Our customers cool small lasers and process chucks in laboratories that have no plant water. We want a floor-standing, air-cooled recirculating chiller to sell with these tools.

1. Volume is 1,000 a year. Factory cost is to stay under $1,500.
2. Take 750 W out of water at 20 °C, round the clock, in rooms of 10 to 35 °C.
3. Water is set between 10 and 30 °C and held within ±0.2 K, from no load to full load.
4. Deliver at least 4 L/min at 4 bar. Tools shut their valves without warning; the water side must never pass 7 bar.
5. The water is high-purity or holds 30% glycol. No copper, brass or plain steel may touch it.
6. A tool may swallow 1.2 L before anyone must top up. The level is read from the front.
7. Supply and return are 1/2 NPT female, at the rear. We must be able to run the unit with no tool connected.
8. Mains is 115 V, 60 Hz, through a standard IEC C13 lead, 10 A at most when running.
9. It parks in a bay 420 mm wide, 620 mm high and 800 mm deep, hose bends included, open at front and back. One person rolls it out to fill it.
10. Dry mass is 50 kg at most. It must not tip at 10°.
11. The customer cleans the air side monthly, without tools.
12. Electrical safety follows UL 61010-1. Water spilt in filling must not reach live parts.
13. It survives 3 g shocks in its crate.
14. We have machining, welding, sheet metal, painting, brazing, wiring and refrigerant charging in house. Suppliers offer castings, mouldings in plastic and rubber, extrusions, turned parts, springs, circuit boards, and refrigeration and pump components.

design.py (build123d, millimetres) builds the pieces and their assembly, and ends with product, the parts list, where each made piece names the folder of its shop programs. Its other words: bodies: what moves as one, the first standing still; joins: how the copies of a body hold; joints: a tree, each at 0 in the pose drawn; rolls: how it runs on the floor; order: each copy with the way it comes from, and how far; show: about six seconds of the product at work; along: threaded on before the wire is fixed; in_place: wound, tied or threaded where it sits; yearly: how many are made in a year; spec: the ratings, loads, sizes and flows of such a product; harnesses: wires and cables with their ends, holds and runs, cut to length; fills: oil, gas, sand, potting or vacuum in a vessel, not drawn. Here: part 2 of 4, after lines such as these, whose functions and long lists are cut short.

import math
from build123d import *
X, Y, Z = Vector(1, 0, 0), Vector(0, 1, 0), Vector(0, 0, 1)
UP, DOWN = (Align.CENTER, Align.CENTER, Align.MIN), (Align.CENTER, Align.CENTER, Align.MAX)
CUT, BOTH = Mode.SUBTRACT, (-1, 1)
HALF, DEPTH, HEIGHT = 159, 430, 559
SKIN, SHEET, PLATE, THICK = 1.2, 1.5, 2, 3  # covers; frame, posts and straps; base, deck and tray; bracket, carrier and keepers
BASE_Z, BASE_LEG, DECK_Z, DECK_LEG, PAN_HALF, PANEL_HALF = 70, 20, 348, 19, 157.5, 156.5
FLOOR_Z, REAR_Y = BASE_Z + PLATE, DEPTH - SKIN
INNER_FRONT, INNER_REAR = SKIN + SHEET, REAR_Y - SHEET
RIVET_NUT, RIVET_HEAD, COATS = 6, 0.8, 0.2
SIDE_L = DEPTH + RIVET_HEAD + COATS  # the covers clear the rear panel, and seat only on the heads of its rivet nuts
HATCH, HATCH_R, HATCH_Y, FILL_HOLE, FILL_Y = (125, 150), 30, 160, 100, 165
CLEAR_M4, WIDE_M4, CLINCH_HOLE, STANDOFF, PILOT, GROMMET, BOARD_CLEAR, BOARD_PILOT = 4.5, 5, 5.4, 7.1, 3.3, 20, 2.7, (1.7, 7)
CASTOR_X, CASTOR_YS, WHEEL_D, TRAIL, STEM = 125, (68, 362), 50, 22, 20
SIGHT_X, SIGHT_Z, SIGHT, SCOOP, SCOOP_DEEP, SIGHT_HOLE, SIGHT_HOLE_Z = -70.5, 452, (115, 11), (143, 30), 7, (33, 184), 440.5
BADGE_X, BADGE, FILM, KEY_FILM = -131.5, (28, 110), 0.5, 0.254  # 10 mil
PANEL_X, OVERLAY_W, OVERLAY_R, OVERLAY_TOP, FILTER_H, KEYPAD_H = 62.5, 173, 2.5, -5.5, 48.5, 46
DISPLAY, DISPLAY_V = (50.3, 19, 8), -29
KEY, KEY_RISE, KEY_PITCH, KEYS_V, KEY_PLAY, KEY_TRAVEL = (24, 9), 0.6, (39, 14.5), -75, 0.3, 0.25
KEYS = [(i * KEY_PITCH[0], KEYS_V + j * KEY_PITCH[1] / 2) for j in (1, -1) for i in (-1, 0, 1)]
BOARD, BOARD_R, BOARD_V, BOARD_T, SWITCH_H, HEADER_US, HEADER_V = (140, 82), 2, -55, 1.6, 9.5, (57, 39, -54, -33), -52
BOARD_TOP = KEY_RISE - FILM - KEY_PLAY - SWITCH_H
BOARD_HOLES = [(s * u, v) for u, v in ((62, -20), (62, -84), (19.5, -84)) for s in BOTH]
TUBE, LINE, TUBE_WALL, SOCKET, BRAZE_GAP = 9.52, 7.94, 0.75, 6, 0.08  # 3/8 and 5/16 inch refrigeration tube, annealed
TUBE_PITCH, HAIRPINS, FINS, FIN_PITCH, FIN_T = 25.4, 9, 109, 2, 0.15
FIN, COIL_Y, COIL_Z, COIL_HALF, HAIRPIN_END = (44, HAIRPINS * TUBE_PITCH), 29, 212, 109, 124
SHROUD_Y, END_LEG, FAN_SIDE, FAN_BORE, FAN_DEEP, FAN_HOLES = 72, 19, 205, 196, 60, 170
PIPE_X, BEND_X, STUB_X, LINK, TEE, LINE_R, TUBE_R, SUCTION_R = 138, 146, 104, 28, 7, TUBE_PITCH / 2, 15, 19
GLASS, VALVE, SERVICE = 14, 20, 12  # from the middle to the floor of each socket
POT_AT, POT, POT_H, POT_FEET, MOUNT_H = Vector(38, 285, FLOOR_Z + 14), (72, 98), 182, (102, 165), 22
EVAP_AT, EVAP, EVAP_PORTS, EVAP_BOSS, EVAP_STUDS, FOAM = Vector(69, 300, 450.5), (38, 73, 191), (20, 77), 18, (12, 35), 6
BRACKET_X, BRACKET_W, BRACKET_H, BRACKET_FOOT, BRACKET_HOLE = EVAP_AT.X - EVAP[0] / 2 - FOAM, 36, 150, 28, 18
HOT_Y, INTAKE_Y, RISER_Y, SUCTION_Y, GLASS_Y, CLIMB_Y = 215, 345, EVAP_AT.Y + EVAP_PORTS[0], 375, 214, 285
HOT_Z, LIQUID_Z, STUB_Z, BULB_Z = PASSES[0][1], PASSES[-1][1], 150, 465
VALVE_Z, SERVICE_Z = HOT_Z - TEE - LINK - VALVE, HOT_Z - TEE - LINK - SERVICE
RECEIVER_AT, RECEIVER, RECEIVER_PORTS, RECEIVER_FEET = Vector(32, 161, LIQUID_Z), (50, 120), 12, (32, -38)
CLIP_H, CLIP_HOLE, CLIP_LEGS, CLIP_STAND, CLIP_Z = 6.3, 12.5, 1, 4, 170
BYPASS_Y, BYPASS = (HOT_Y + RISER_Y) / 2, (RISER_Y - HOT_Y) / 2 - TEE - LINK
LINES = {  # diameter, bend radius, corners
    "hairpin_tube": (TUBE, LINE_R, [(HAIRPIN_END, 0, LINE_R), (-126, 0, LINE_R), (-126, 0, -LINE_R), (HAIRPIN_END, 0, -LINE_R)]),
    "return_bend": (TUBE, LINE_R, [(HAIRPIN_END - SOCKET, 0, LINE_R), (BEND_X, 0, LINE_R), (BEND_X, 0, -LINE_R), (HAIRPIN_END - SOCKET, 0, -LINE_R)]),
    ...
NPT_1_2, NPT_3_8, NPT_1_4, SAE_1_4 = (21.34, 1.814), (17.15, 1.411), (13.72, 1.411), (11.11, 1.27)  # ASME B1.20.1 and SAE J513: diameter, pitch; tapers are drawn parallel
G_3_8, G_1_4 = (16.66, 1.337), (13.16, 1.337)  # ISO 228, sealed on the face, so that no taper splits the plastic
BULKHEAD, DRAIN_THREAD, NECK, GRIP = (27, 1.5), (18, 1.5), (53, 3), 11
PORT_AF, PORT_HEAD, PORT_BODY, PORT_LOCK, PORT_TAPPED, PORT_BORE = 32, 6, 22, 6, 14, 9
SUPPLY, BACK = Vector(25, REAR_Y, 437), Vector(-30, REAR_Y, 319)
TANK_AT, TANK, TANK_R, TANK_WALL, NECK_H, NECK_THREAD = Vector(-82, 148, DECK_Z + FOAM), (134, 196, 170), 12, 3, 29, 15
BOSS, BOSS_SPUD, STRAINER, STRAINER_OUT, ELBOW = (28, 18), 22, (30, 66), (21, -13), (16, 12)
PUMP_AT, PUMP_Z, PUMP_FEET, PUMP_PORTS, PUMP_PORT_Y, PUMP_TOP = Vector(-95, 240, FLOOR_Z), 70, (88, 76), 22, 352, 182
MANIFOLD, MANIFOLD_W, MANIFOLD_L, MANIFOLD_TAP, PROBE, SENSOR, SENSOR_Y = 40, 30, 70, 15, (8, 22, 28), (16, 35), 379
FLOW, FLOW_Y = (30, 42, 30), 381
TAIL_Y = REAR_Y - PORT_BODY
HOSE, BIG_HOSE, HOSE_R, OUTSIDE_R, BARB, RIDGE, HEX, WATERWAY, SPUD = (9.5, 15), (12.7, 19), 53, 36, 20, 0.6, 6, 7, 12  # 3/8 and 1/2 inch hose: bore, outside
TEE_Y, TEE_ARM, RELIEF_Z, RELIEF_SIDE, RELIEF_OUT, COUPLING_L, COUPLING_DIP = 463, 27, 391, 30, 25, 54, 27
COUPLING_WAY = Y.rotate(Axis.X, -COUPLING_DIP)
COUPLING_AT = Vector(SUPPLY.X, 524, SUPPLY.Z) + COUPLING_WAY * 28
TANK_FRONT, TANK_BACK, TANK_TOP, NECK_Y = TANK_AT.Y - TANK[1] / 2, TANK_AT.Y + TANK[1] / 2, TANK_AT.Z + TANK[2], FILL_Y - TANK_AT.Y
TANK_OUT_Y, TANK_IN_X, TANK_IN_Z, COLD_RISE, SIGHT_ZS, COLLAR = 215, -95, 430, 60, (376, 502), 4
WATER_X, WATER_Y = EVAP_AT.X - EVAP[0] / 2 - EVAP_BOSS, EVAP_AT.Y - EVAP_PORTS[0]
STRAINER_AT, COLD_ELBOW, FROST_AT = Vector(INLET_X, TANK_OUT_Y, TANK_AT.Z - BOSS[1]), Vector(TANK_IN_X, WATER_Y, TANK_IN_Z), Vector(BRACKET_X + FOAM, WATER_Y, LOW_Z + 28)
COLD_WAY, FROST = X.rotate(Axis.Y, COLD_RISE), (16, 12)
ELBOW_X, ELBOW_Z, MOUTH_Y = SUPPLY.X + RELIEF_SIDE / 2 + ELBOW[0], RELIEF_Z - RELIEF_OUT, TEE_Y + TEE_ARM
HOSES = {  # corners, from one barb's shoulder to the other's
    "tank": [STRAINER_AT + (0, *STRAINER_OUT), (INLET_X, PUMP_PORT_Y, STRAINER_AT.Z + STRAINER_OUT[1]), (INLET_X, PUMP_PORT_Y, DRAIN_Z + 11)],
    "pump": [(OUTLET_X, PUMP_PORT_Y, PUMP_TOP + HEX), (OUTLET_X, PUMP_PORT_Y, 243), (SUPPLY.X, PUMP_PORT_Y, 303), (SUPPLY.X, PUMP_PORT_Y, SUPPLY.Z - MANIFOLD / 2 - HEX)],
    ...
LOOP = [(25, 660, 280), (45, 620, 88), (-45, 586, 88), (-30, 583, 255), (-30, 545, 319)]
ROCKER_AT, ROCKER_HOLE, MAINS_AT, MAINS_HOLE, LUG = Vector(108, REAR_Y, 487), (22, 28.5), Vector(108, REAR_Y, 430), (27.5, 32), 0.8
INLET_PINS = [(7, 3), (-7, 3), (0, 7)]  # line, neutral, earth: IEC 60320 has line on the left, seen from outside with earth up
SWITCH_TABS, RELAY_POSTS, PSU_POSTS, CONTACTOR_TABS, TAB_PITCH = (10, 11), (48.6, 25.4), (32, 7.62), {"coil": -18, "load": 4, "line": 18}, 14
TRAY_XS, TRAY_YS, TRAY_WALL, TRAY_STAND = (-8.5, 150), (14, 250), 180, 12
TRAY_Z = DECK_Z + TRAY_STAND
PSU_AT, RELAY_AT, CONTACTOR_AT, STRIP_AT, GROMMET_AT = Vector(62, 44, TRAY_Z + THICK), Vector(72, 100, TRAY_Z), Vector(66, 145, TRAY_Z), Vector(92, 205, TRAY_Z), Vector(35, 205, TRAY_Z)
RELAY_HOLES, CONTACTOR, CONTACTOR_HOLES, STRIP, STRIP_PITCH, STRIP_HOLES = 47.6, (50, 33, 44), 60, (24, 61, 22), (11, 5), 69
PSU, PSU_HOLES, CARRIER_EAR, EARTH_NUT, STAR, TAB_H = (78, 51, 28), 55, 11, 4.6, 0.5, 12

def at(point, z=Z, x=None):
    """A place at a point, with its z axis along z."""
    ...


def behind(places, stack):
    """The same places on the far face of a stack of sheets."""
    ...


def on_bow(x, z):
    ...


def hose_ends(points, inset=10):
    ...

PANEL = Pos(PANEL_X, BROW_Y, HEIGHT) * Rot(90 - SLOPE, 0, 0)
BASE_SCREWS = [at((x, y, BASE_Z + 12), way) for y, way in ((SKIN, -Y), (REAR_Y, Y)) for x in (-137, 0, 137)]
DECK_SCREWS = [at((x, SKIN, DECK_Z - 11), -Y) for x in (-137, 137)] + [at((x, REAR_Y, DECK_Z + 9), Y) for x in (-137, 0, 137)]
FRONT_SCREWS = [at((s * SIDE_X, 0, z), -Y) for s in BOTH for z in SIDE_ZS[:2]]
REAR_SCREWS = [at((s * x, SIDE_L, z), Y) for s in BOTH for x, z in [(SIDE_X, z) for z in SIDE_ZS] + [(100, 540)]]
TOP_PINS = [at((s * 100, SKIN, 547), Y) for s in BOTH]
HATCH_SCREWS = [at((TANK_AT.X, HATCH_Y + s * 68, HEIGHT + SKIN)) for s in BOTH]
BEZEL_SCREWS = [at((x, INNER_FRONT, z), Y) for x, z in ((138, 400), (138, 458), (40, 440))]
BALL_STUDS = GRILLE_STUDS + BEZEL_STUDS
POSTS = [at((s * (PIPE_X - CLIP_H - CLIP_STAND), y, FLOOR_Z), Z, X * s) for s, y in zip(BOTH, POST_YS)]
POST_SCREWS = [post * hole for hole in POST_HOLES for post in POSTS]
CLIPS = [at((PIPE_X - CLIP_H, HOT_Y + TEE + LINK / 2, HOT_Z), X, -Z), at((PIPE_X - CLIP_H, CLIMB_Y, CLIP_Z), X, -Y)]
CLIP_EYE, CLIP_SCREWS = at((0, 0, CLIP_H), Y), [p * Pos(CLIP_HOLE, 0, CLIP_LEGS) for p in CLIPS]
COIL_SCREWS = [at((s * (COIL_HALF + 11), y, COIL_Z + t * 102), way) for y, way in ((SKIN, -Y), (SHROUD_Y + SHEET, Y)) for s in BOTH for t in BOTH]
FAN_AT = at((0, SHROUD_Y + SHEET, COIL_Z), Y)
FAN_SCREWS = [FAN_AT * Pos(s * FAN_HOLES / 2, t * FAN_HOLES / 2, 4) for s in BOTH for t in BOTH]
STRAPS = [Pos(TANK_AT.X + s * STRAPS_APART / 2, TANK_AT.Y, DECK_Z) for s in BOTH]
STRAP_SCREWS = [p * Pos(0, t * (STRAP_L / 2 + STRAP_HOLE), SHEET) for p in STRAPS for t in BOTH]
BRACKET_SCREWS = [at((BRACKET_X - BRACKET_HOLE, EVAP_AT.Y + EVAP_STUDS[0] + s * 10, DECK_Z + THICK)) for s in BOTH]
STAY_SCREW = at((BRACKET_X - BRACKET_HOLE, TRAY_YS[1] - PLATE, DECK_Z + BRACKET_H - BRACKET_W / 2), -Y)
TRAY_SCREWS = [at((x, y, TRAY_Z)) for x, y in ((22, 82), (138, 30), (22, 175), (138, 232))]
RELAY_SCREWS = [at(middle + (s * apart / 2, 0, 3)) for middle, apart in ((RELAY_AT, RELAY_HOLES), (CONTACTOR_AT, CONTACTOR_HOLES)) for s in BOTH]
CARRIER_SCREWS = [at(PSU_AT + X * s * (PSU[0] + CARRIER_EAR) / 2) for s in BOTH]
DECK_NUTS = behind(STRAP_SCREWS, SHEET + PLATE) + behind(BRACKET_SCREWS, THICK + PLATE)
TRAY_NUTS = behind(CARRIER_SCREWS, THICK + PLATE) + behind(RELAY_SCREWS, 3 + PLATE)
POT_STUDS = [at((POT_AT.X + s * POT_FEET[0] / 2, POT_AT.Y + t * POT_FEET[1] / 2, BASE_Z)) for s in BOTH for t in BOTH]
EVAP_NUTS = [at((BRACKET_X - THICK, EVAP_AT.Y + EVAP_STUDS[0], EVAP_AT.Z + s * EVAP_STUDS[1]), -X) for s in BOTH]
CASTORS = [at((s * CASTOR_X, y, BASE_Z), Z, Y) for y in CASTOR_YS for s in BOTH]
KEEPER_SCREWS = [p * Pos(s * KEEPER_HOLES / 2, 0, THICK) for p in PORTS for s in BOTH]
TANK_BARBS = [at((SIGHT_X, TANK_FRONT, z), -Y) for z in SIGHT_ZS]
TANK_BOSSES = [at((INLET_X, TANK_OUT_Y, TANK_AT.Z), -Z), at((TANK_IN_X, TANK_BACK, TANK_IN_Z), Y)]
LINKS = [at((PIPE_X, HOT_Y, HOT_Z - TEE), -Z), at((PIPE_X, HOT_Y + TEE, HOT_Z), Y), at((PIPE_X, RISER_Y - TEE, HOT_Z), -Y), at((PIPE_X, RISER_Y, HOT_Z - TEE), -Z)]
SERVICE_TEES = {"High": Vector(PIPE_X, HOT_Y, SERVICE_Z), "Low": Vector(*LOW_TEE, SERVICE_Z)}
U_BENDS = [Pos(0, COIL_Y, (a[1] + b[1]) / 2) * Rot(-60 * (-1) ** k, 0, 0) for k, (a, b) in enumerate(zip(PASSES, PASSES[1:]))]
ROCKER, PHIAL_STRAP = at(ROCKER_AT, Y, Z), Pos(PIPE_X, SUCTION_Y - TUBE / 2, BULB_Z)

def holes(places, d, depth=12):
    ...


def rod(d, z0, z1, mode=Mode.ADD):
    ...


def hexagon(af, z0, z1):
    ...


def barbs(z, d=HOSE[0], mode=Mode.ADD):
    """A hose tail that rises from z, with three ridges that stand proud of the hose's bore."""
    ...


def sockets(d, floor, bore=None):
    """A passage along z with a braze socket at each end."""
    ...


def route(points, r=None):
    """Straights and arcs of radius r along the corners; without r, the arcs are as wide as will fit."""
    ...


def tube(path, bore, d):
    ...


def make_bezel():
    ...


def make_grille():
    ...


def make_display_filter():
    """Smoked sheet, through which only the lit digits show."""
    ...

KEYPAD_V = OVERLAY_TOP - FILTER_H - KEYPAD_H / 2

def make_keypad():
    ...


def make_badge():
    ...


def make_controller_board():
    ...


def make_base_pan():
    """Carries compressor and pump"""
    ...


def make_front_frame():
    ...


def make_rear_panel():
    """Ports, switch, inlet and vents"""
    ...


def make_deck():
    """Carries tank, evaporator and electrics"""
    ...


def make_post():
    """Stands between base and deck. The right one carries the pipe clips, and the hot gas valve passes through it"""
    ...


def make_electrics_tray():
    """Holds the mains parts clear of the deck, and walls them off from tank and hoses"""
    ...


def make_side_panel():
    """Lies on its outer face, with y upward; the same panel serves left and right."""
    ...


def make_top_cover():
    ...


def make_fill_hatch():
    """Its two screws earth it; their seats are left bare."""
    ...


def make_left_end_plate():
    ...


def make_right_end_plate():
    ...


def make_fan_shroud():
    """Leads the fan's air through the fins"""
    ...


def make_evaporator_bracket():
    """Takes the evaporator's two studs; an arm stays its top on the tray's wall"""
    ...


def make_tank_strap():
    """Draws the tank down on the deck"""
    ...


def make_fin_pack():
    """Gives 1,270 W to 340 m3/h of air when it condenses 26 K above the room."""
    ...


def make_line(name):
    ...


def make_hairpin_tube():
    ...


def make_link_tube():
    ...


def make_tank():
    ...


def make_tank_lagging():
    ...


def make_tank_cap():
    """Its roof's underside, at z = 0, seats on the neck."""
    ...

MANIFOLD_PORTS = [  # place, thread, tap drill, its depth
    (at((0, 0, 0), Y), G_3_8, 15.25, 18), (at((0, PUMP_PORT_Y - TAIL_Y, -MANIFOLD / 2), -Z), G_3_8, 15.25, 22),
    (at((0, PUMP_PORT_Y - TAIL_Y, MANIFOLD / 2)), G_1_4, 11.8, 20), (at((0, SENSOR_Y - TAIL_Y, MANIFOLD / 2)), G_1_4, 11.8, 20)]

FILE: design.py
def make_manifold():
    with BuildPart() as block:
        Box(MANIFOLD_W, MANIFOLD_L, MANIFOLD, align=(Align.CENTER, Align.MAX, Align.CENTER))
        for place, (d, pitch), drill, depth in MANIFOLD_PORTS:
            with Locations(place):
                rod(d, -MANIFOLD_TAP, 0, CUT)
                rod(drill, -depth, 0, CUT)
                with Locations((0, 0, -depth)):
                    Cone(0, drill / 2, 0.3 * drill, align=DOWN, mode=CUT)
        with Locations(MANIFOLD_PORTS[0][0]):
            rod(PORT_BORE, PUMP_PORT_Y - TAIL_Y, 0, CUT)
    return block.part


# ---- Bought refrigeration parts

def make_compressor():
    with BuildPart() as pot:
        for inset, mode in ((0, Mode.ADD), (3, CUT)):  # the shell
            with BuildPart(mode=mode) as shell:
                with BuildSketch(Plane.XY.offset(1 + inset)):
                    SlotOverall(2 * (POT[1] - inset), 2 * (POT[0] - inset), rotation=90)
                extrude(amount=POT_H - 2 * inset)
                fillet(shell.edges().filter_by(Plane.XY), 45 - inset)
        rod(105, 12, 120)
        with BuildSketch(Plane.XY.offset(115)):  # the welded seam
            SlotOverall(2 * POT[1] + 3, 2 * POT[0] + 3, rotation=90)
            SlotOverall(2 * POT[1] - 2, 2 * POT[0] - 2, rotation=90, mode=CUT)
        extrude(amount=10)
        with BuildSketch():
            RectangleRounded(POT_FEET[0] + 28, POT_FEET[1] + 28, 14)
            with GridLocations(*POT_FEET, 2, 2):
                Circle(8, mode=CUT)
        extrude(amount=3)
        with Locations((0, -POT[1] - 13, 85)):  # start relay and overload protector
            Box(40, 32, 50)
        for d, y in ((LINE, HOT_Y), (TUBE, INTAKE_Y)):
            with Locations(at((0, y - POT_AT.Y, STUB_Z - POT_AT.Z), X)):
                root, floor = 44, STUB_X - POT_AT.X
                rod(d + 2, root, floor + SOCKET)
                rod(d - 2 * TUBE_WALL, root, floor, CUT)
                rod(d + BRAZE_GAP, floor, floor + SOCKET, CUT)
    return pot.part


def make_compressor_mount():
    with BuildPart() as mount:
        rod(28, 0, 14)
        rod(16, 14, 17)
        rod(20, 17, MOUNT_H)
        rod(9, 0, MOUNT_H, CUT)
    return mount.part


def make_evaporator():
    with BuildPart() as stack:
        Box(*EVAP)
        fillet(stack.edges().filter_by(Axis.X), 16)
        for s, d in zip(BOTH, (LINE, TUBE)):
            with Locations(at((0, EVAP_PORTS[0], s * EVAP_PORTS[1]), X)):
                floor = STUB_X - EVAP_AT.X
                rod(d + 3, 0, floor + SOCKET)
                rod(d - 2 * TUBE_WALL, 4, floor, CUT)
                rod(d + BRAZE_GAP, floor, floor + SOCKET, CUT)
            with Locations(at((WATER_X - EVAP_AT.X, -EVAP_PORTS[0], s * EVAP_PORTS[1]), X)):
                rod(23, 0, EVAP_BOSS)
                rod(NPT_3_8[0], 0, GRIP + 2, CUT)
                rod(12, 0, EVAP_BOSS + 15, CUT)
            with Locations(at((-EVAP[0] / 2, EVAP_STUDS[0], s * EVAP_STUDS[1]), -X)):
                rod(14, 0, FOAM)
                rod(6, 0, FOAM + 11)
        with Locations((-9, 0, 0), (9, 0, 0)):
            Box(10, 2 * EVAP_PORTS[0] + 12, 2 * EVAP_PORTS[1] + 12, mode=CUT)
    return stack.part


def make_evaporator_pad():
    """Foam on the face toward the bracket, laid on before the evaporator is mounted."""
    with BuildPart() as foam:
        with BuildSketch(Plane.YZ.offset(-EVAP[0] / 2)):
            RectangleRounded(EVAP[1] + 2 * FOAM, EVAP[2] + 2 * FOAM, 16 + FOAM)
            for y, z, d in ((-EVAP_PORTS[0], EVAP_PORTS[1], 23), (*EVAP_STUDS, 14)):
                with Locations((y, z), (y, -z)):
                    Circle(d / 2, mode=CUT)
        extrude(amount=-FOAM)
        holes([at(FROST_AT - EVAP_AT, X)], FROST[0], 20)
    return foam.part


def make_evaporator_lagging():
    with BuildPart() as foam:
        for grow, mode in ((FOAM, Mode.ADD), (0, CUT)):
            with BuildSketch(Plane.YZ.offset(-EVAP[0] / 2)):
                RectangleRounded(EVAP[1] + 2 * grow, EVAP[2] + 2 * grow, 16 + grow)
            extrude(amount=EVAP[0] + grow, mode=mode)
            for s, d in zip(BOTH, (LINE, TUBE)):
                with Locations(at((0, EVAP_PORTS[0], s * EVAP_PORTS[1]), X)):
                    rod(d + 3 + 2 * grow, 0, STUB_X - EVAP_AT.X + SOCKET, mode)
    return foam.part


def make_lagging(name):
    """Foam round a cold line, from socket to socket."""
    d, r, points = LINES[name]
    start, stop = (place.position for place in hose_ends(points, SOCKET))
    return tube(route([start, *points[1:-1], stop], r), d, d + 2 * FOAM)


def make_suction_lagging():
    """It covers the expansion valve's phial too."""
    with BuildPart() as foam:
        add(make_lagging("suction_line"))
        with Locations((PIPE_X, SUCTION_Y - TUBE, BULB_Z)):
            rod(TUBE + 2 * FOAM, -25 - FOAM, 25 + FOAM)
            rod(3, -150, 0, CUT)
        with BuildSketch(Plane(PHIAL_STRAP)):
            SlotCenterToCenter(TUBE, TUBE + 1, rotation=90)
        extrude(amount=25, both=True, mode=CUT)
        holes([(PIPE_X, SUCTION_Y, BULB_Z)], TUBE, 70)
    return foam.part


def make_valve_lagging():
    """Round the expansion valve's body, its outlet and the tee above."""
    top = HOT_Z - VALVE_Z + TEE + SOCKET
    with BuildPart() as foam:
        for grow, mode in ((10, Mode.ADD), (0, CUT)):
            Box(20 + grow, 20 + grow, 28 + grow, mode=mode)
            rod(LINE + 2 + grow, -VALVE, top, mode)
        holes([at((-14, 0, 0), X)], 14)
        holes([at((0, -TEE, HOT_Z - VALVE_Z), Y)], LINE + 2.4)
    return foam.part


def make_tee_lagging():
    """Round the low service tee, clear of its cap and its switch."""
    with BuildPart() as foam:
        Box(16 + 2 * FOAM, 16 + 2 * FOAM, 2 * (SERVICE + SOCKET))
        Box(16, 16, 18, mode=CUT)
        holes([(0, 0, 0)], TUBE + 2, 40)
        holes([at((0, 0, 0), X)], SAE_1_4[0], 40)
    return foam.part


def make_pipe_clip():
    """A band of half a millimetre, whose two legs lie on each other."""
    with BuildPart() as clip:
        Box(CLIP_HOLE + 6, 12, CLIP_LEGS, align=(Align.MIN, Align.CENTER, Align.MIN))
        with Locations(CLIP_EYE):
            rod(2 * CLIP_H - 0.1, -6, 6)
            rod(2 * CLIP_H - CLIP_LEGS, -6, 6, CUT)
        holes([(CLIP_HOLE, 0)], 5.3)
    return clip.part


def make_sensing_strap():
    """Goes round the suction line and the phial beside it."""
    with BuildPart() as strap:
        with BuildSketch():
            SlotCenterToCenter(TUBE, TUBE + 0.8, rotation=90)
            SlotCenterToCenter(TUBE, TUBE, rotation=90, mode=CUT)
        extrude(amount=6, both=True)
    return strap.part


def make_copper_tee(inlet=LINE):
    with BuildPart() as tee:
        with Locations(at((0, 0, 0), X)):
            rod(LINE + 1.8, 0, TEE + SOCKET)
        rod(inlet + 2, -TEE - SOCKET, 1 - TEE)
        sockets(LINE, TEE)
        rod(inlet + BRAZE_GAP, -TEE - SOCKET, -TEE, CUT)
        with Locations(at((0, 0, 0), X)):
            rod(6, 0, TEE, CUT)
            rod(LINE + BRAZE_GAP, TEE, TEE + SOCKET, CUT)
    return tee.part


def make_service_tee(d, port):
    with BuildPart() as tee:
        Box(16, 16, 18)
        with Locations(at((0, 0, 0), -X), at((0, 0, 0), port)):
            rod(SAE_1_4[0], 0, 22)
        with Locations(at((0, 0, 0), port)):  # the capped charging port
            hexagon(14, 14, 26)
        sockets(d, SERVICE)
        with Locations(at((0, 0, 0), -X)):
            rod(3, 0, 22, CUT)
    return tee.part


def make_pressure_switch():
    with BuildPart() as switch:
        hexagon(14, 0, 12)
        rod(22, 12, 32)
        with Locations((0, 0, 32)), GridLocations(11, 1, 2, 1):
            Box(0.8, 6.3, 8, align=UP)
        rod(SAE_1_4[0], 0, 9, CUT)
    return switch.part


def make_receiver_drier():
    """Lies along x on its foot, and gives off liquid through a dip tube. Its desiccant is not drawn"""
    (d, length), floor, foot = RECEIVER, STUB_X - RECEIVER_AT.X, FLOOR_Z - RECEIVER_AT.Z
    dip = route([(floor, RECEIVER_PORTS, 0), (35, RECEIVER_PORTS, 0), (35, 0, 6 - d / 2)], 10)
    with BuildPart() as receiver:
        with BuildSketch(Plane((0, RECEIVER_FEET[1] / 2 + 4, foot))):
            RectangleRounded(2 * RECEIVER_FEET[0] + 20, 66, 5)
        extrude(amount=3)
        holes([(s * RECEIVER_FEET[0], RECEIVER_FEET[1], foot) for s in BOTH], 7)
        with Locations(*[(s * RECEIVER_FEET[0], 0, foot) for s in BOTH]):
            Box(3, 30, 16, align=UP)
        for s, line in zip(BOTH, (TUBE, LINE)):
            with Locations(at((0, s * RECEIVER_PORTS, 0), X)):
                rod(line + 2, 0, floor + SOCKET)
                rod(line - 2 * TUBE_WALL, 0, floor, CUT)
                rod(line + BRAZE_GAP, floor, floor + SOCKET, CUT)
        for inset, mode in ((0, Mode.ADD), (1.5, CUT)):
            with BuildPart(mode=mode) as shell:
                Cylinder(d / 2 - inset, length - 2 * inset, rotation=(0, 90, 0))
                fillet(shell.edges().filter_by(GeomType.CIRCLE), 6 - inset)
        add(tube(dip, 0, LINE))
        add(tube(dip, 0, LINE - 2 * TUBE_WALL), mode=CUT)
        holes([at((length / 2, -RECEIVER_PORTS, 0), X)], TUBE - 2 * TUBE_WALL)
    return receiver.part


def make_sight_glass():
    with BuildPart() as glass:
        with Locations(at((0, 0, 0), X)):
            rod(22, -8, 11)
            rod(15, 9, 11, CUT)
        sockets(LINE, GLASS)
    return glass.part


def make_expansion_valve():
    bulb_y, bulb_z = SUCTION_Y - TUBE - RISER_Y, BULB_Z - VALVE_Z
    with BuildPart() as valve:
        Box(20, 20, 28)
        with Locations(at((0, 0, 0), -X)):  # diaphragm head
            rod(14, 0, 20)
            rod(40, 18, 26)
        add(tube(route([(-22, 15, 0), (-22, bulb_y - 10, 0), (0, bulb_y, 70), (0, bulb_y, bulb_z)], 10), 0, 2))
        with Locations((0, bulb_y, bulb_z)):
            Cylinder(TUBE / 2, 50)
        sockets(LINE, VALVE, 2)
    return valve.part


def make_hot_gas_valve():
    with BuildPart() as valve:
        Box(18, 18, 26)
        with Locations(at((0, 0, 0), -X)):  # plunger tube and coil
            rod(11, 0, 16)
            rod(30, 16, 50)
        sockets(LINE, BYPASS, 2.5)
    return valve.part


def make_fan_housing():
    with BuildPart() as housing:
        with BuildSketch():
            RectangleRounded(FAN_SIDE, FAN_SIDE, 12)
            with GridLocations(FAN_HOLES, FAN_HOLES, 2, 2):
                Circle(2.5, mode=CUT)
        extrude(amount=4)
        rod(FAN_BORE + 5, 0, FAN_DEEP)
        rod(FAN_BORE, 0, FAN_DEEP, CUT)
        with BuildSketch(Plane.XY.offset(FAN_DEEP)):  # finger guard and struts
            for r in range(90, 40, -9):
                Circle(r)
                Circle(r - 1.6, mode=CUT)
            with PolarLocations(0, 2, 45, 180):
                Rectangle(FAN_BORE + 2, 7)
        extrude(amount=-3)
        rod(76, FAN_DEEP - 14, FAN_DEEP)
        rod(8, 10, FAN_DEEP)
    return housing.part


def make_fan_impeller():
    with BuildPart() as impeller:
        with Locations((0, 0, 27)), PolarLocations(64, 5):
            Box(70, 60, 1.5, rotation=(-32, 0, 0))
        rod(FAN_BORE - 5, 0, FAN_DEEP, Mode.INTERSECT)
        rod(80, 8, FAN_DEEP - 14.2)
        rod(8.1, 9.8, FAN_DEEP, CUT)
    return impeller.part


# ---- Bought water parts

def make_pump():
    """Motor, band clamp and vane head on one foot"""
    head_y, top = PUMP_PORT_Y - PUMP_AT.Y, PUMP_TOP - FLOOR_Z
    with BuildPart() as pump:
        with Locations(at((0, 0, PUMP_Z), Y)):
            rod(108, -85, 70)
            fillet(pump.edges().filter_by(GeomType.CIRCLE), 10)
            rod(48, 70, 90)
            rod(58, 76, 86)
            rod(62, 90, 140)
            hexagon(30, 140, 148)
        Box(50, 90, 25, align=UP)
        with BuildSketch():
            RectangleRounded(PUMP_FEET[0] + 20, PUMP_FEET[1] + 24, 6)
            with GridLocations(*PUMP_FEET, 2, 2):
                Circle(3.5, mode=CUT)
        extrude(amount=3)
        with Locations((0, -35, PUMP_Z + 58)):  # terminal box and capacitor
            Box(50, 60, 30)
        with Locations(*[(s * PUMP_PORTS, head_y, top) for s in BOTH]):
            rod(26, -45, 0)
            rod(NPT_3_8[0], -GRIP - 2, 0, CUT)
            rod(10, -40, 0, CUT)
        holes([at((0, head_y, PUMP_Z), Y)], 44, 16)  # the vanes' chamber
    return pump.part


def make_pump_lagging():
    """Round the head; band clamp and relief screw stay free"""
    with BuildPart() as foam:
        for grow, mode in ((FOAM, Mode.ADD), (0, CUT)):
            with Locations(at((0, 0, PUMP_Z), Y)):
                rod(62 + 2 * grow, 90, 140 + grow, mode)
            with Locations(*[(s * PUMP_PORTS, PUMP_PORT_Y - PUMP_AT.Y, PUMP_TOP - FLOOR_Z) for s in BOTH]):
                rod(26 + 2 * grow, -45 - grow, 0, mode)
        holes([at((0, 143, PUMP_Z), Y)], 35)
    return foam.part


def make_block_lagging(size, *openings):
    """Round the manifold or the flow switch; each opening is a place and a diameter"""
    with BuildPart() as foam:
        for grow, mode in ((FOAM, Mode.ADD), (0, CUT)):
            Box(size[0] + 2 * grow, size[1] + grow, size[2] + 2 * grow, align=(Align.CENTER, Align.MAX, Align.CENTER), mode=mode)
        for place, d in openings:
            holes([place], d, 14)
    return foam.part


def make_manifold_lagging():
    with BuildPart() as foam:
        add(make_block_lagging((MANIFOLD_W, MANIFOLD_L, MANIFOLD), *[(place, thread[0] + 9) for place, thread, _, _ in MANIFOLD_PORTS[1:]]))
        split(bisect_by=Plane.YZ.offset(BRACKET_X - SUPPLY.X), keep=Keep.BOTTOM)  # it meets the evaporator's pad
    return foam.part


def make_flow_lagging():
    return make_block_lagging(FLOW, (at((0, FLOW_Y - TAIL_Y, FLOW[2] / 2)), HOSE[1] + 2 * FOAM), (at((FLOW[0] / 2, FLOW_Y - TAIL_Y, 5), X), 14))


def make_barb(thread, af, hose=HOSE):
    with BuildPart() as barb:
        rod(thread[0], -GRIP, 0)
        hexagon(af, 0, HEX)
        barbs(HEX, hose[0])
        rod(hose[0] - 2.5, -GRIP, HEX + BARB, CUT)
    return barb.part


def make_tank_barb():
    with BuildPart() as barb:
        rod(SPUD, -TANK_WALL, 0)
        rod(19, 0, COLLAR)
        barbs(COLLAR)
        rod(WATERWAY, -TANK_WALL, COLLAR + BARB, CUT)
    return barb.part


def make_tank_boss():
    with BuildPart() as boss:
        rod(BOSS_SPUD, -TANK_WALL, 0)
        rod(BOSS[0], 0, BOSS[1])
        rod(NPT_3_8[0], BOSS[1] - GRIP - 2, BOSS[1], CUT)
        rod(12, -TANK_WALL, BOSS[1], CUT)
    return boss.part


def make_strainer():
    """Hangs under the tank by its inlet; the bowl unscrews downward."""
    d, high = STRAINER
    with BuildPart() as strainer:
        rod(d, -high, 0)
        rod(NPT_3_8[0], 0, GRIP)
        with Locations(at((0, 0, STRAINER_OUT[1]), Y)):
            rod(14, 0, STRAINER_OUT[0])
            barbs(STRAINER_OUT[0])
            rod(WATERWAY, 0, STRAINER_OUT[0] + BARB, CUT)
        rod(d - 5, 3 - high, -4, CUT)
        rod(11, 3 - high, -4)
        rod(10, 3 - high, GRIP, CUT)
        with Locations((0, 0, 6 - high)):
            Box(12, 7, high / 2, align=UP, mode=CUT)
    return strainer.part


def make_strainer_lagging():
    """Head and bowl are wrapped apart, so that the bowl unscrews with its foam"""
    with BuildPart() as foam:
        rod(STRAINER[0] + 2 * FOAM, -STRAINER[1] - FOAM, 0)
        rod(STRAINER[0] - 1, -STRAINER[1], 0, CUT)
        holes([at((0, *STRAINER_OUT), Y)], 13.5, 20)
    return foam.part


def make_drain_tee():
    with BuildPart() as tee:
        Box(20, 22, 22)
        rod(NPT_3_8[0], -11 - GRIP, 0)
        with Locations(at((0, 0, 0)), at((0, 0, 0), Y)):
            barbs(11)
            rod(WATERWAY, 0, 11 + BARB, CUT)
        rod(WATERWAY + 2, -11 - GRIP, 5, CUT)
    return tee.part


def make_port():
    """1/2 NPT female outside; the hexagon seats at z = 0. Inside, a G3/8 adjustable stud to ISO 1179-3 seals at any angle."""
    with BuildPart() as port:
        hexagon(PORT_AF, 0, PORT_HEAD)
        rod(BULKHEAD[0], PORT_LOCK - PORT_BODY, 0)
        hexagon(22, -PORT_BODY, PORT_LOCK - PORT_BODY)
        rod(G_3_8[0], -PORT_BODY - GRIP, 0)
        rod(NPT_1_2[0], PORT_HEAD - PORT_TAPPED, PORT_HEAD, CUT)
        rod(18.3, PORT_HEAD - PORT_TAPPED - 4, 0, CUT)
        rod(PORT_BORE, -PORT_BODY - GRIP, 0, CUT)
    return port.part


def make_drain_port():
    with BuildPart() as port:
        hexagon(22, 0, 4)
        rod(DRAIN_THREAD[0], -12, 0)
        with Locations(Rot(180, 0, 0)):
            barbs(12)
        rod(NPT_1_4[0], -8, 4, CUT)
        rod(WATERWAY, -12 - BARB, 0, CUT)
    return port.part


def make_drain_plug():
    with BuildPart() as plug:
        rod(NPT_1_4[0], -6, 4)
        with BuildSketch(Plane.XY.offset(4)):
            RegularPolygon(3.175, 6, major_radius=False)
        extrude(amount=-5, mode=CUT)
    return plug.part


def make_flow_switch():
    with BuildPart() as switch:
        with Locations((0, TAIL_Y - FLOW_Y)):
            Box(*FLOW, align=(Align.CENTER, Align.MAX, Align.CENTER))
        barbs(FLOW[2] / 2)
        rod(WATERWAY, 0, FLOW[2] / 2 + BARB, CUT)
        with Locations(at((0, TAIL_Y - FLOW_Y, 0), -Y)):
            rod(G_3_8[0], 0, GRIP + 2, CUT)
            rod(10, 0, 32, CUT)
    return switch.part


def make_sensor(d, height, sheath=0):
    with BuildPart() as sensor:
        rod(G_1_4[0], -GRIP + 1, 0)
        hexagon(19, 0, 7)
        rod(d, 7, height)
        if sheath:
            rod(3, -sheath, 0)
    return sensor.part


def make_street_tee():
    """Its run lies along z, male end down; its branch points to +x."""
    with BuildPart() as tee:
        male = REAR_Y + PORT_HEAD - GRIP - TEE_Y
        rod(NPT_1_2[0], male, 0)
        rod(25, -24, 0)
        with Locations(at((0, 0, 0)), at((0, 0, 0), X)) as mouths:
            rod(28, TEE_ARM - 7, TEE_ARM)
        rod(25, 0, TEE_ARM)
        with Locations(mouths.locations[1]):
            rod(24, 0, TEE_ARM)
            rod(12, 0, TEE_ARM, CUT)
        with Locations(*mouths.locations):
            rod(NPT_1_2[0], TEE_ARM - GRIP - 2, TEE_ARM, CUT)
        rod(14, male, TEE_ARM, CUT)
    return tee.part


NIPPLE = SUPPLY.Z - TEE_ARM - RELIEF_Z


def make_nipple():
    with BuildPart() as nipple:
        rod(NPT_3_8[0], -GRIP, 6)
        hexagon(22, 6, 14)
        rod(NPT_1_2[0], 14, NIPPLE + GRIP)
        rod(10, -GRIP, NIPPLE + GRIP, CUT)
    return nipple.part


def make_relief_valve():
    """Inlet on top, outlet at +x; the screw below sets its spring. It is drawn shut, without poppet and spring"""
    with BuildPart() as valve:
        Box(RELIEF_SIDE, RELIEF_SIDE, 41, align=DOWN)
        rod(RELIEF_SIDE - 0.5, -110, -41)
        with Locations(*[(s * 18, 0, -110) for s in BOTH]):
            Box(10, 30, 12, align=UP, mode=CUT)
        hexagon(13, -115, -110)
        rod(8, -128, -115)
        with Locations(at((0, 0, 0)), at((RELIEF_SIDE / 2, 0, -RELIEF_OUT), X)):
            rod(NPT_3_8[0], -GRIP - 2, 0, CUT)
    return valve.part


def make_elbow_barb():
    seat, shoulder = ELBOW
    with BuildPart() as elbow:
        with Locations(at((0, 0, 0), -X)):
            rod(16, -8, 10)
            fillet(elbow.edges().sort_by(Axis.X)[-1], 4)
            hexagon(19, 10, seat)
            rod(NPT_3_8[0], seat, seat + GRIP)
        rod(12, 0, shoulder)
        barbs(shoulder)
        rod(WATERWAY, 0, shoulder + BARB, CUT)
        with Locations(at((0, 0, 0), -X)):
            rod(WATERWAY + 1, -4, seat + GRIP, CUT)
    return elbow.part


def make_quick_coupling():
    with BuildPart() as coupling:
        for d, z0, z1 in ((22, 0, 18), (18, 18, 32), (28, 32, 48), (21, 48, COUPLING_L)):
            rod(d, z0, z1)
        with Locations((0, 14, 40)):  # thumb latch
            Box(14, 12, 14)
        with Locations(Rot(180, 0, 0), Pos(0, 0, COUPLING_L)):
            barbs(0, BIG_HOSE[0])
        rod(9.5, -BARB, COUPLING_L + BARB, CUT)
    return coupling.part


def make_hose(points, size=HOSE, r=HOSE_R):
    """As fitted: the clips squeeze its wall by a fifth over the ridges."""
    with BuildPart() as hose:
        add(tube(route(points, r), *size))
        with Locations(*hose_ends(points, 0)):
            barbs(0, size[0], CUT)
    return hose.part


SHORT_HOSE = [(SUPPLY.X, MOUTH_Y + HEX, SUPPLY.Z), COUPLING_AT - COUPLING_WAY * 28, COUPLING_AT]
LOOP_HOSE = [COUPLING_AT + COUPLING_WAY * COUPLING_L, COUPLING_AT + COUPLING_WAY * (COUPLING_L + 46), *LOOP, (BACK.X, MOUTH_Y + HEX, BACK.Z)]


def make_hose_clamp(hose):
    with BuildPart() as clamp:
        rod(hose[1] + 1.4, -4, 4)
        with Locations(at((hose[1] / 2 + 3.6, 0, 0), Y)):  # worm housing and screw
            rod(7, -6, 6)
            hexagon(6, 6, 11)
        rod(hose[1], -4, 4, CUT)
    return clamp.part


def make_hose_lagging(name):
    """Wound over hose and clips, once these are tight"""
    with BuildPart() as foam:
        add(tube(route(HOSES[name], HOSE_R), HOSE[1], HOSE[1] + 2 * FOAM))
        with Locations(*hose_ends(HOSES[name])):
            rod(HOSE[1] + 2, -4.5, 4.5, CUT)
            Box(HOSE[1], 2 * HOSE[1], 8, align=(Align.MIN, Align.CENTER, Align.CENTER), mode=CUT)  # the clip's screw stays free
    return foam.part


# ---- Bought electrical parts

def make_mains_inlet():
    """IEC 60320 C14. The slow 10 A fuse 5 x 20 in its drawer lies in the live core, and is not drawn"""
    with BuildPart() as inlet:
        Box(31, 36, 3, align=UP)
        Box(MAINS_HOLE[0] - 0.2, MAINS_HOLE[1] - 0.2, 24, align=DOWN)
        with BuildSketch(Plane.XY.offset(3)):
            Polygon((-12.3, -3.3), (12.3, -3.3), (12.3, 8.3), (7.3, 13.3), (-7.3, 13.3), (-12.3, 8.3), align=None)
        extrude(amount=-16.5, mode=CUT)
        with Locations((0, 0, -14)), Locations(*INLET_PINS):
            Box(2, 4, 15.5, align=UP)
            Box(0.8, 6.3, 18, align=DOWN)
        with Locations((0, -10.2, 3)):
            Box(24, 8, 1)
        with BuildSketch(Plane.XZ):  # snaps
            Polygon((13, -SHEET - 0.1), (13, -8.5), (14.4, -SHEET - 0.1), align=None)
            mirror(about=Plane.YZ)
        extrude(amount=4, both=True)
    return inlet.part


def make_switch_housing():
    with BuildPart() as housing:
        Box(31, 25, 2.2, align=UP)
        Box(ROCKER_HOLE[1] - 0.3, ROCKER_HOLE[0] - 0.3, 17, align=DOWN)
        with BuildSketch(Plane.XZ):  # snaps
            Polygon((14, -0.8), (14, -11), (14.8, -3.4), align=None)
            mirror(about=Plane.YZ)
        extrude(amount=5, both=True)
        with Locations((0, 0, -5.6)):
            Box(26.2, 20.3, 10, align=UP, mode=CUT)
        holes([at((0, 0, 1.1), Y)], 1.3, 21.2)
        with Locations((5, 0, -17)), GridLocations(*SWITCH_TABS, 2, 2):
            Box(0.8, 6.3, 9, align=DOWN)
    return housing.part

def make_switch_rocker():
    with BuildPart() as rocker:
        with BuildSketch(Plane.XZ):
            Circle(12.95)
            Polygon((0, 1.4), (-13, 3.2), (-13, -2), (13, -2), (13, 3.2), align=None, mode=Mode.INTERSECT)
        extrude(amount=10, both=True)
        Cylinder(0.6, 21.1, rotation=(90, 0, 0))
    return rocker.part


def make_power_supply():
    with BuildPart() as supply:
        Box(*PSU, align=UP)
        with Locations((PSU_POSTS[0], 0, 15)):
            Box(14, PSU[1], 13, align=UP, mode=CUT)
            with GridLocations(1, PSU_POSTS[1], 1, 5):
                rod(5.3, 0, 2.5)
        with Locations((-7, 0, PSU[2])), GridLocations(8, 8, 6, 4):
            rod(5, -1, 0, CUT)
        holes([(s * PSU_HOLES / 2, 0, 0) for s in BOTH], 3, 8)
    return supply.part


def make_relay():
    """Its base gives its heat to the tray, through paste that is not drawn"""
    with BuildPart() as relay:
        Box(60, 45, 23, align=UP)
        with GridLocations(RELAY_HOLES, 1, 2, 1):
            rod(CLEAR_M4, 0, 3, CUT)
        with Locations((0, 0, 3)), GridLocations(RELAY_HOLES + 10, 1, 2, 1):
            Box(20, 10, 20, align=UP, mode=CUT)
        with Locations((0, 0, 15)), GridLocations(*RELAY_POSTS, 2, 2):
            Box(12, 11, 8, align=UP, mode=CUT)
            rod(7, 0, 2.8)
    return relay.part


def make_contactor():
    """Breaks both of the compressor's leads."""
    with BuildPart() as contactor:
        Box(*CONTACTOR, align=UP)
        Box(CONTACTOR_HOLES + 9, CONTACTOR[1], 3, align=UP)
        holes([(s * CONTACTOR_HOLES / 2, 0) for s in BOTH], CLEAR_M4)
        with Locations(*[(x, s * TAB_PITCH / 2, CONTACTOR[2]) for x in CONTACTOR_TABS.values() for s in BOTH]):
            Box(0.8, 6.3, TAB_H, align=UP)
    return contactor.part


def make_terminal_strip():
    """Four poles of six spring clamps, entered from above."""
    with BuildPart() as strip:
        Box(*STRIP, align=UP)
        Box(12, STRIP_HOLES + 7, 6, align=UP)
        with GridLocations(*STRIP_PITCH, 2, 12):
            rod(3.5, STRIP[2] - 10, STRIP[2], CUT)
        holes([(0, s * STRIP_HOLES / 2) for s in BOTH], 3.2, 20)
    return strip.part


def make_display():
    with BuildPart() as display:
        Box(*DISPLAY, align=UP)
    return display.part


def make_key_switch():
    with BuildPart() as body:
        Box(6, 6, 3.5, align=UP)
        rod(3.7, 2.7 - KEY_TRAVEL, 3.5, CUT)
    return body.part


def make_earth_tab():
    with BuildPart() as tab:
        rod(8, 0, 1)
        Box(0.8, 6.3, TAB_H, align=UP)
    return tab.part


def make_edge_guard():
    """Rides on a sheet's edge, which lies along x."""
    with BuildPart() as guard:
        with BuildSketch(Plane.YZ):
            with Locations((0, -2)):
                RectangleRounded(5, 8, 1.5)
            Rectangle(SHEET, 6, align=(Align.CENTER, Align.MAX), mode=CUT)
        extrude(amount=65, both=True)
    return guard.part


def make_tie_mount():
    with BuildPart() as mount:
        Box(19, 19, 1.5, align=UP)
        Box(8, 8, 4.5, align=UP)
        with Locations((0, 0, 1.5)):
            Box(5, 8, 1.8, align=UP, mode=CUT)
    return mount.part


# ---- Castors and fasteners

AXLE = (TRAIL, 0, WHEEL_D / 2 - BASE_Z)


def make_castor_fork(brake):
    with BuildPart() as fork:
        rod(36, -6.2, -4.2)
        with BuildSketch(Plane.XZ.offset(12), Plane.XZ.offset(-12)):
            Polygon((-12.5, -4.2), (TRAIL - 6, AXLE[2] - 5), (TRAIL + 7.5, AXLE[2] + 2), (12.5, -4.2), align=None)
            with Locations((TRAIL, AXLE[2])):
                Circle(8)
        extrude(amount=1, both=True)
        with Locations(at(AXLE, Y)):
            rod(10, -15, 15)
            rod(10, -11, 11, CUT)
            rod(6, -11, 11)
        if brake:  # the pedal, released
            with BuildSketch(Plane.XZ):
                Polygon((9, -18), (36, -18), (59, -23), (59, -20.5), (36, -15.5), (9, -15.5), align=None)
            extrude(amount=11, both=True)
        rod(12.2, -6.2, -4.2, CUT)
    return fork.part


def make_castor_wheel():
    with BuildPart() as wheel:
        rod(WHEEL_D, -9, 9)
        fillet(wheel.edges().filter_by(GeomType.CIRCLE), 3.5)
        for s in BOTH:
            rod(37, s * 4.5, s * 9, CUT)
        rod(14, -10.8, 10.8)
        rod(6.2, -11, 11, CUT)
    return wheel.part


def make_round(*steps, bore=0):
    """A stud, washer, sleeve or grommet from its steps: diameter, from, to."""
    with BuildPart() as part:
        for step in steps:
            rod(*step)
        if bore:
            rod(bore, -50, 50, CUT)
    return part.part


def make_screw(d, length):
    head, high = {2: (4.2, 1.8), 3: (5.5, 2.4), 4: (8, 3.1), 5: (9.1, 3.9)}[round(d)]
    with BuildPart() as screw:
        rod(head, 0, high)
        fillet(screw.edges().sort_by(Axis.Z)[-1], high / 2)
        rod(d, -length, 0)
        with Locations((0, 0, high)), PolarLocations(0, 2, 0, 180):
            Box(head / 2, head / 8, high, mode=CUT)
    return screw.part


def make_nut(d, af, high, collar=0, flange=0):
    with BuildPart() as nut:
        hexagon(af, 0, high)
        if flange:
            rod(flange, 0, 1)
        rod(af - 1, 0, high + collar)
        rod(d, 0, high + collar, CUT)
    return nut.part


def make_rivet_nut():
    """Its head's chamfer leads the cover on. The bulge that setting raises behind the sheet is not drawn"""
    with BuildPart() as nut:
        Cone(4.8, 3.8, RIVET_HEAD, align=UP)
        rod(RIVET_NUT, -8, 0)
        rod(4, -8, RIVET_HEAD, CUT)
    return nut.part


def make_ball_stud():
    with BuildPart() as stud:
        rod(4.8, -10, 0)
        rod(4, 0, 6)
        hexagon(7, 0, 1.2)
        with Locations((0, 0, 7)):
            Sphere(2.6)
    return stud.part


def make_stud_clip():
    """Snaps into the frame; its fingers close behind the ball."""
    with BuildPart() as clip:
        with BuildSketch(Plane.XZ):
            Polygon((5.5, 1.2), (5.5, 1.7), (4, 1.7), (4, 3.2), (4.4, 3.2), (2.3, 5.5), (2, 5.3), (3.5, 3.2), (3.5, 1.2), align=None)
        revolve(axis=Axis.Z)
        with Locations((0, 0, 2)), PolarLocations(0, 2, 0, 180):
            Box(12, 0.8, 5, align=UP, mode=CUT)
    return clip.part


# Cable tie mounts: the sheet, the point on it, the way it faces, the way the bundle runs
TIES = {"m1": ("Deck", (108, 345, DECK_Z), Z, Y), **{f"m{k}": ("Electrics tray", (138, y, TRAY_Z), Z, Y) for k, y in enumerate((140, 90), 2)},
        "u1": ("Deck", (-10, GROMMET_AT.Y, DECK_Z - PLATE), -Z, X), "c1": ("Front frame", (120, INNER_FRONT, 437), Y, Z), "s1": ("Front frame", (20, INNER_FRONT, 425), Y, Z),
        **{f"s{k}": ("Electrics tray", (TRAY_XS[0] + PLATE, y, 400), X, Y) for k, y in enumerate((60, 110, 205), 2)},
        "s5": ("Deck", (-5, 314, DECK_Z), Z, Y), "s6": ("Deck", (45, 300, DECK_Z - PLATE), -Z, Y), "s7": ("Evaporator bracket", (BRACKET_X - THICK, 312, EVAP_AT.Z), -X, Z),
        "e1": ("Rear panel", (57, INNER_REAR, 470), -Y, Z), "e2": ("Rear panel", (-45, INNER_REAR, 505), -Y, X)}

if __name__ == "__main__":
    side, post, hairpin, return_bend, link = make_side_panel(), make_post(), make_hairpin_tube(), make_line("return_bend"), make_link_tube()
    m4, tapping, m6_nut = make_screw(4, 8), make_screw(4.2, 9.5), make_nut(6, 10, 5.2, 1.8)
    clinch = make_round((7.9, 0, 2), (CLINCH_HOLE, -0.9, 0), bore=4)
    head, wheel = make_round((10, 0, STEM), (36, -4, 0), (12, -6.4, -4), (17, -8.4, -6.4)), make_castor_wheel()
    clamp, big_clamp, cut_out, street_tee = make_hose_clamp(HOSE), make_hose_clamp(BIG_HOSE), make_pressure_switch(), make_street_tee()
    assembly = Compound(children=[
        Location() * make_base_pan(),  # Base pan-1
        Location() * make_front_frame(),  # Front frame-1
        Location() * make_rear_panel(),  # Rear panel-1
        Location() * make_deck(),  # Deck-1
        *[p * post for p in POSTS],  # Post
        Location() * make_electrics_tray(),  # Electrics tray-1
        *[at((s * HALF, SIDE_L / 2, 0), X * -s, Y * -s) * side for s in BOTH],  # Side panel
        Location() * make_top_cover(),  # Top cover-1
        Location() * make_fill_hatch(),  # Fill hatch-1
        Location() * make_bezel(),  # Bezel-1
        Location() * make_grille(),  # Grille-1
        on_bow(BADGE_X, SIGHT_Z) * Pos(0, 0, -FILM) * make_badge(),  # Badge-1
        PANEL * Pos(0, OVERLAY_TOP - FILTER_H / 2, -FILM) * make_display_filter(),  # Display filter-1
        PANEL * Pos(0, KEYPAD_V, -FILM) * make_keypad(),  # Keypad-1
        PANEL * Pos(0, 0, BOARD_TOP - BOARD_T) * make_controller_board(),  # Controller board-1
        PANEL * Pos(0, DISPLAY_V, BOARD_TOP) * make_display(),  # LED display-1
        *[PANEL * Pos(u, v, BOARD_TOP) * make_key_switch() for u, v in KEYS],  # Key switch
        *[PANEL * Pos(u, v, BOARD_TOP) * make_round((3.5, 2.7, SWITCH_H)) for u, v in KEYS],  # Key plunger
        *[PANEL * at((u, v, BOARD_TOP - BOARD_T), -Z) * make_screw(2.2, 8) for u, v in BOARD_HOLES],  # Board screw
        *[p * make_screw(4.8, 13) for p in BEZEL_SCREWS],  # Bezel screw
        *[p * make_ball_stud() for p in BALL_STUDS],  # Ball stud
        *[p * make_stud_clip() for p in BALL_STUDS],  # Stud clip
        *[p * tapping for p in BASE_SCREWS],  # Base screw
        *[p * tapping for p in DECK_SCREWS],  # Deck screw
        *[p * tapping for p in POST_SCREWS],  # Post screw
        *[p * m4 for p in FRONT_SCREWS],  # Front screw
        *[p * make_screw(4, 12) for p in REAR_SCREWS],  # Rear screw
        *[p * m4 for p in HATCH_SCREWS],  # Hatch screw
        *[p * make_screw(4, 10) for p in FAN_SCREWS],  # Fan screw
        *[p * m4 for p in STRAP_SCREWS],  # Strap screw
        *[p * m4 for p in BRACKET_SCREWS],  # Bracket screw
        *[p * m4 for p in RELAY_SCREWS],  # Relay screw
        *[p * m4 for p in CARRIER_SCREWS],  # Carrier screw
        *[p * m4 for p in TRAY_SCREWS],  # Tray screw
        STAY_SCREW * m4,  # Stay screw-1
        *[p * m4 for p in CLIP_SCREWS],  # Clip screw
        *[p * m4 for p in KEEPER_SCREWS],  # Keeper screw
        *[p * clinch for p in behind(FRONT_SCREWS, SKIN + SHEET)],  # Front nut
        *[at((p.position.X, REAR_Y, p.position.Z), Y) * make_rivet_nut() for p in REAR_SCREWS],  # Rear nut
        *[p * clinch for p in behind(HATCH_SCREWS, 2 * SKIN)],  # Hatch nut
        *[p * clinch for p in behind(FAN_SCREWS, 4 + SHEET)],  # Shroud nut
        *[p * clinch for p in DECK_NUTS],  # Deck nut
        *[p * clinch for p in TRAY_NUTS],  # Tray nut
        *[p * clinch for p in behind([STAY_SCREW], PLATE + THICK)],  # Stay nut
        *[p * clinch for p in behind(KEEPER_SCREWS, THICK + SHEET)],  # Keeper nut
        *[p * Pos(0, 0, -PLATE - TRAY_STAND) * make_round((STANDOFF, 0, TRAY_STAND), bore=4) for p in TRAY_SCREWS],  # Tray standoff
        *[p * Pos(0, 0, -CLIP_LEGS - CLIP_STAND) * make_round((STANDOFF, 0, CLIP_STAND), bore=4) for p in CLIP_SCREWS],  # Clip standoff
        *[p * make_round((4, 0, 10)) for p in TOP_PINS],  # Cover stud
        *[p * head for p in CASTORS[:2]],  # Brake castor head
        *[p * make_castor_fork(True) for p in CASTORS[:2]],  # Brake castor fork
        *[p * at(AXLE, Y) * wheel for p in CASTORS[:2]],  # Brake castor wheel
        *[p * head for p in CASTORS[2:]],  # Castor head
        *[p * make_castor_fork(False) for p in CASTORS[2:]],  # Castor fork
        *[p * at(AXLE, Y) * wheel for p in CASTORS[2:]],  # Castor wheel
        *[p * Pos(0, 0, PLATE) * make_round((30, 0, 2.5), bore=10.5) for p in CASTORS],  # Castor washer
        *[p * Pos(0, 0, PLATE + 2.5) * make_nut(10, 16, 8.4, 3) for p in CASTORS],  # Castor nut
        at((-((FINS - 1) * FIN_PITCH + FIN_T) / 2, COIL_Y, COIL_Z), X) * make_fin_pack(),  # Fin pack-1
        Location() * make_left_end_plate(),  # Left end plate-1
        Location() * make_right_end_plate(),  # Right end plate-1
        *[p * hairpin for p in U_BENDS[::2]],  # Hairpin tube
        *[p * return_bend for p in U_BENDS[1::2]],  # Return bend
        Location() * make_fan_shroud(),  # Fan shroud-1
        *[p * tapping for p in COIL_SCREWS],  # Condenser screw
        FAN_AT * make_fan_housing(),  # Fan housing-1
        FAN_AT * make_fan_impeller(),  # Fan impeller-1
        Pos(POT_AT) * make_compressor(),  # Compressor-1
        *[p * make_round((6, 0, 35)) for p in POT_STUDS],  # Mount stud
        *[p * Pos(0, 0, PLATE) * make_compressor_mount() for p in POT_STUDS],  # Mount grommet
        *[p * Pos(0, 0, PLATE) * make_round((9, 0, MOUNT_H), bore=6.4) for p in POT_STUDS],  # Mount sleeve
        *[p * Pos(0, 0, PLATE + MOUNT_H) * make_round((18, 0, 1.6), bore=6.4) for p in POT_STUDS],  # Mount washer
        *[p * Pos(0, 0, PLATE + MOUNT_H + 1.6) * m6_nut for p in POT_STUDS],  # Mount nut
        Pos(EVAP_AT) * make_evaporator(),  # Evaporator-1
        Pos(EVAP_AT) * make_evaporator_lagging(),  # Evaporator lagging-1
        Pos(EVAP_AT) * make_evaporator_pad(),  # Evaporator pad-1
        at(FROST_AT, -X) * make_round((FROST[0], 0, FROST[1])),  # Frost thermostat-1
        Location() * make_evaporator_bracket(),  # Evaporator bracket-1
        *[p * m6_nut for p in EVAP_NUTS],  # Bracket nut
        Location() * make_line("discharge_line"),  # Discharge line-1
        Location() * make_line("condenser_line"),  # Condenser line-1
        Location() * make_line("liquid_line"),  # Liquid line-1
        Location() * make_line("receiver_line"),  # Receiver line-1
        Location() * make_line("liquid_riser"),  # Liquid riser-1
        Location() * make_line("feed_line"),  # Feed line-1
        Location() * make_line("suction_line"),  # Suction line-1
        Location() * make_line("suction_loop"),  # Suction loop-1
        *[p * link for p in LINKS],  # Link tube
        at((PIPE_X, HOT_Y, HOT_Z), Y, -Z) * make_copper_tee(TUBE),  # Reducing tee-1
        at((PIPE_X, RISER_Y, HOT_Z), Z, -Y) * make_copper_tee(),  # Copper tee-1
        Pos(SERVICE_TEES["High"]) * make_service_tee(LINE, -Y),  # High service tee-1
        Pos(SERVICE_TEES["Low"]) * make_service_tee(TUBE, X),  # Low service tee-1
        at(SERVICE_TEES["High"] - X * 14, -X) * cut_out,  # High pressure switch-1
        at(SERVICE_TEES["Low"] - X * 14, -X) * cut_out,  # Low pressure switch-1
        Pos(RECEIVER_AT) * make_receiver_drier(),  # Receiver drier-1
        at((PIPE_X, GLASS_Y, LIQUID_Z), Y) * make_sight_glass(),  # Moisture indicator-1
        Pos(PIPE_X, RISER_Y, VALVE_Z) * make_expansion_valve(),  # Expansion valve-1
        at((PIPE_X, BYPASS_Y, HOT_Z), Y) * make_hot_gas_valve(),  # Hot gas valve-1
        PHIAL_STRAP * make_sensing_strap(),  # Sensing strap-1
        Location() * make_suction_lagging(),  # Suction lagging-1
        Location() * make_lagging("suction_loop"),  # Loop lagging-1
        Location() * make_lagging("feed_line"),  # Feed lagging-1
        Pos(PIPE_X, RISER_Y, VALVE_Z) * make_valve_lagging(),  # Valve lagging-1
        Pos(SERVICE_TEES["Low"]) * make_tee_lagging(),  # Tee lagging-1
        *[p * make_pipe_clip() for p in CLIPS],  # Pipe clip
        *[p * CLIP_EYE * make_round((2 * CLIP_H - CLIP_LEGS, -7, 7), bore=LINE - 0.3) for p in CLIPS],  # Clip lining
        Pos(TANK_AT) * make_tank(),  # Tank-1
        Pos(TANK_AT.X, FILL_Y, TANK_TOP + NECK_H) * make_tank_cap(),  # Tank cap-1
        *[p * make_tank_barb() for p in TANK_BARBS],  # Tank barb
        *[p * make_tank_strap() for p in STRAPS],  # Tank strap
        *[p * make_tank_boss() for p in TANK_BOSSES],  # Tank boss
        Pos(TANK_AT) * make_tank_lagging(),  # Tank lagging-1
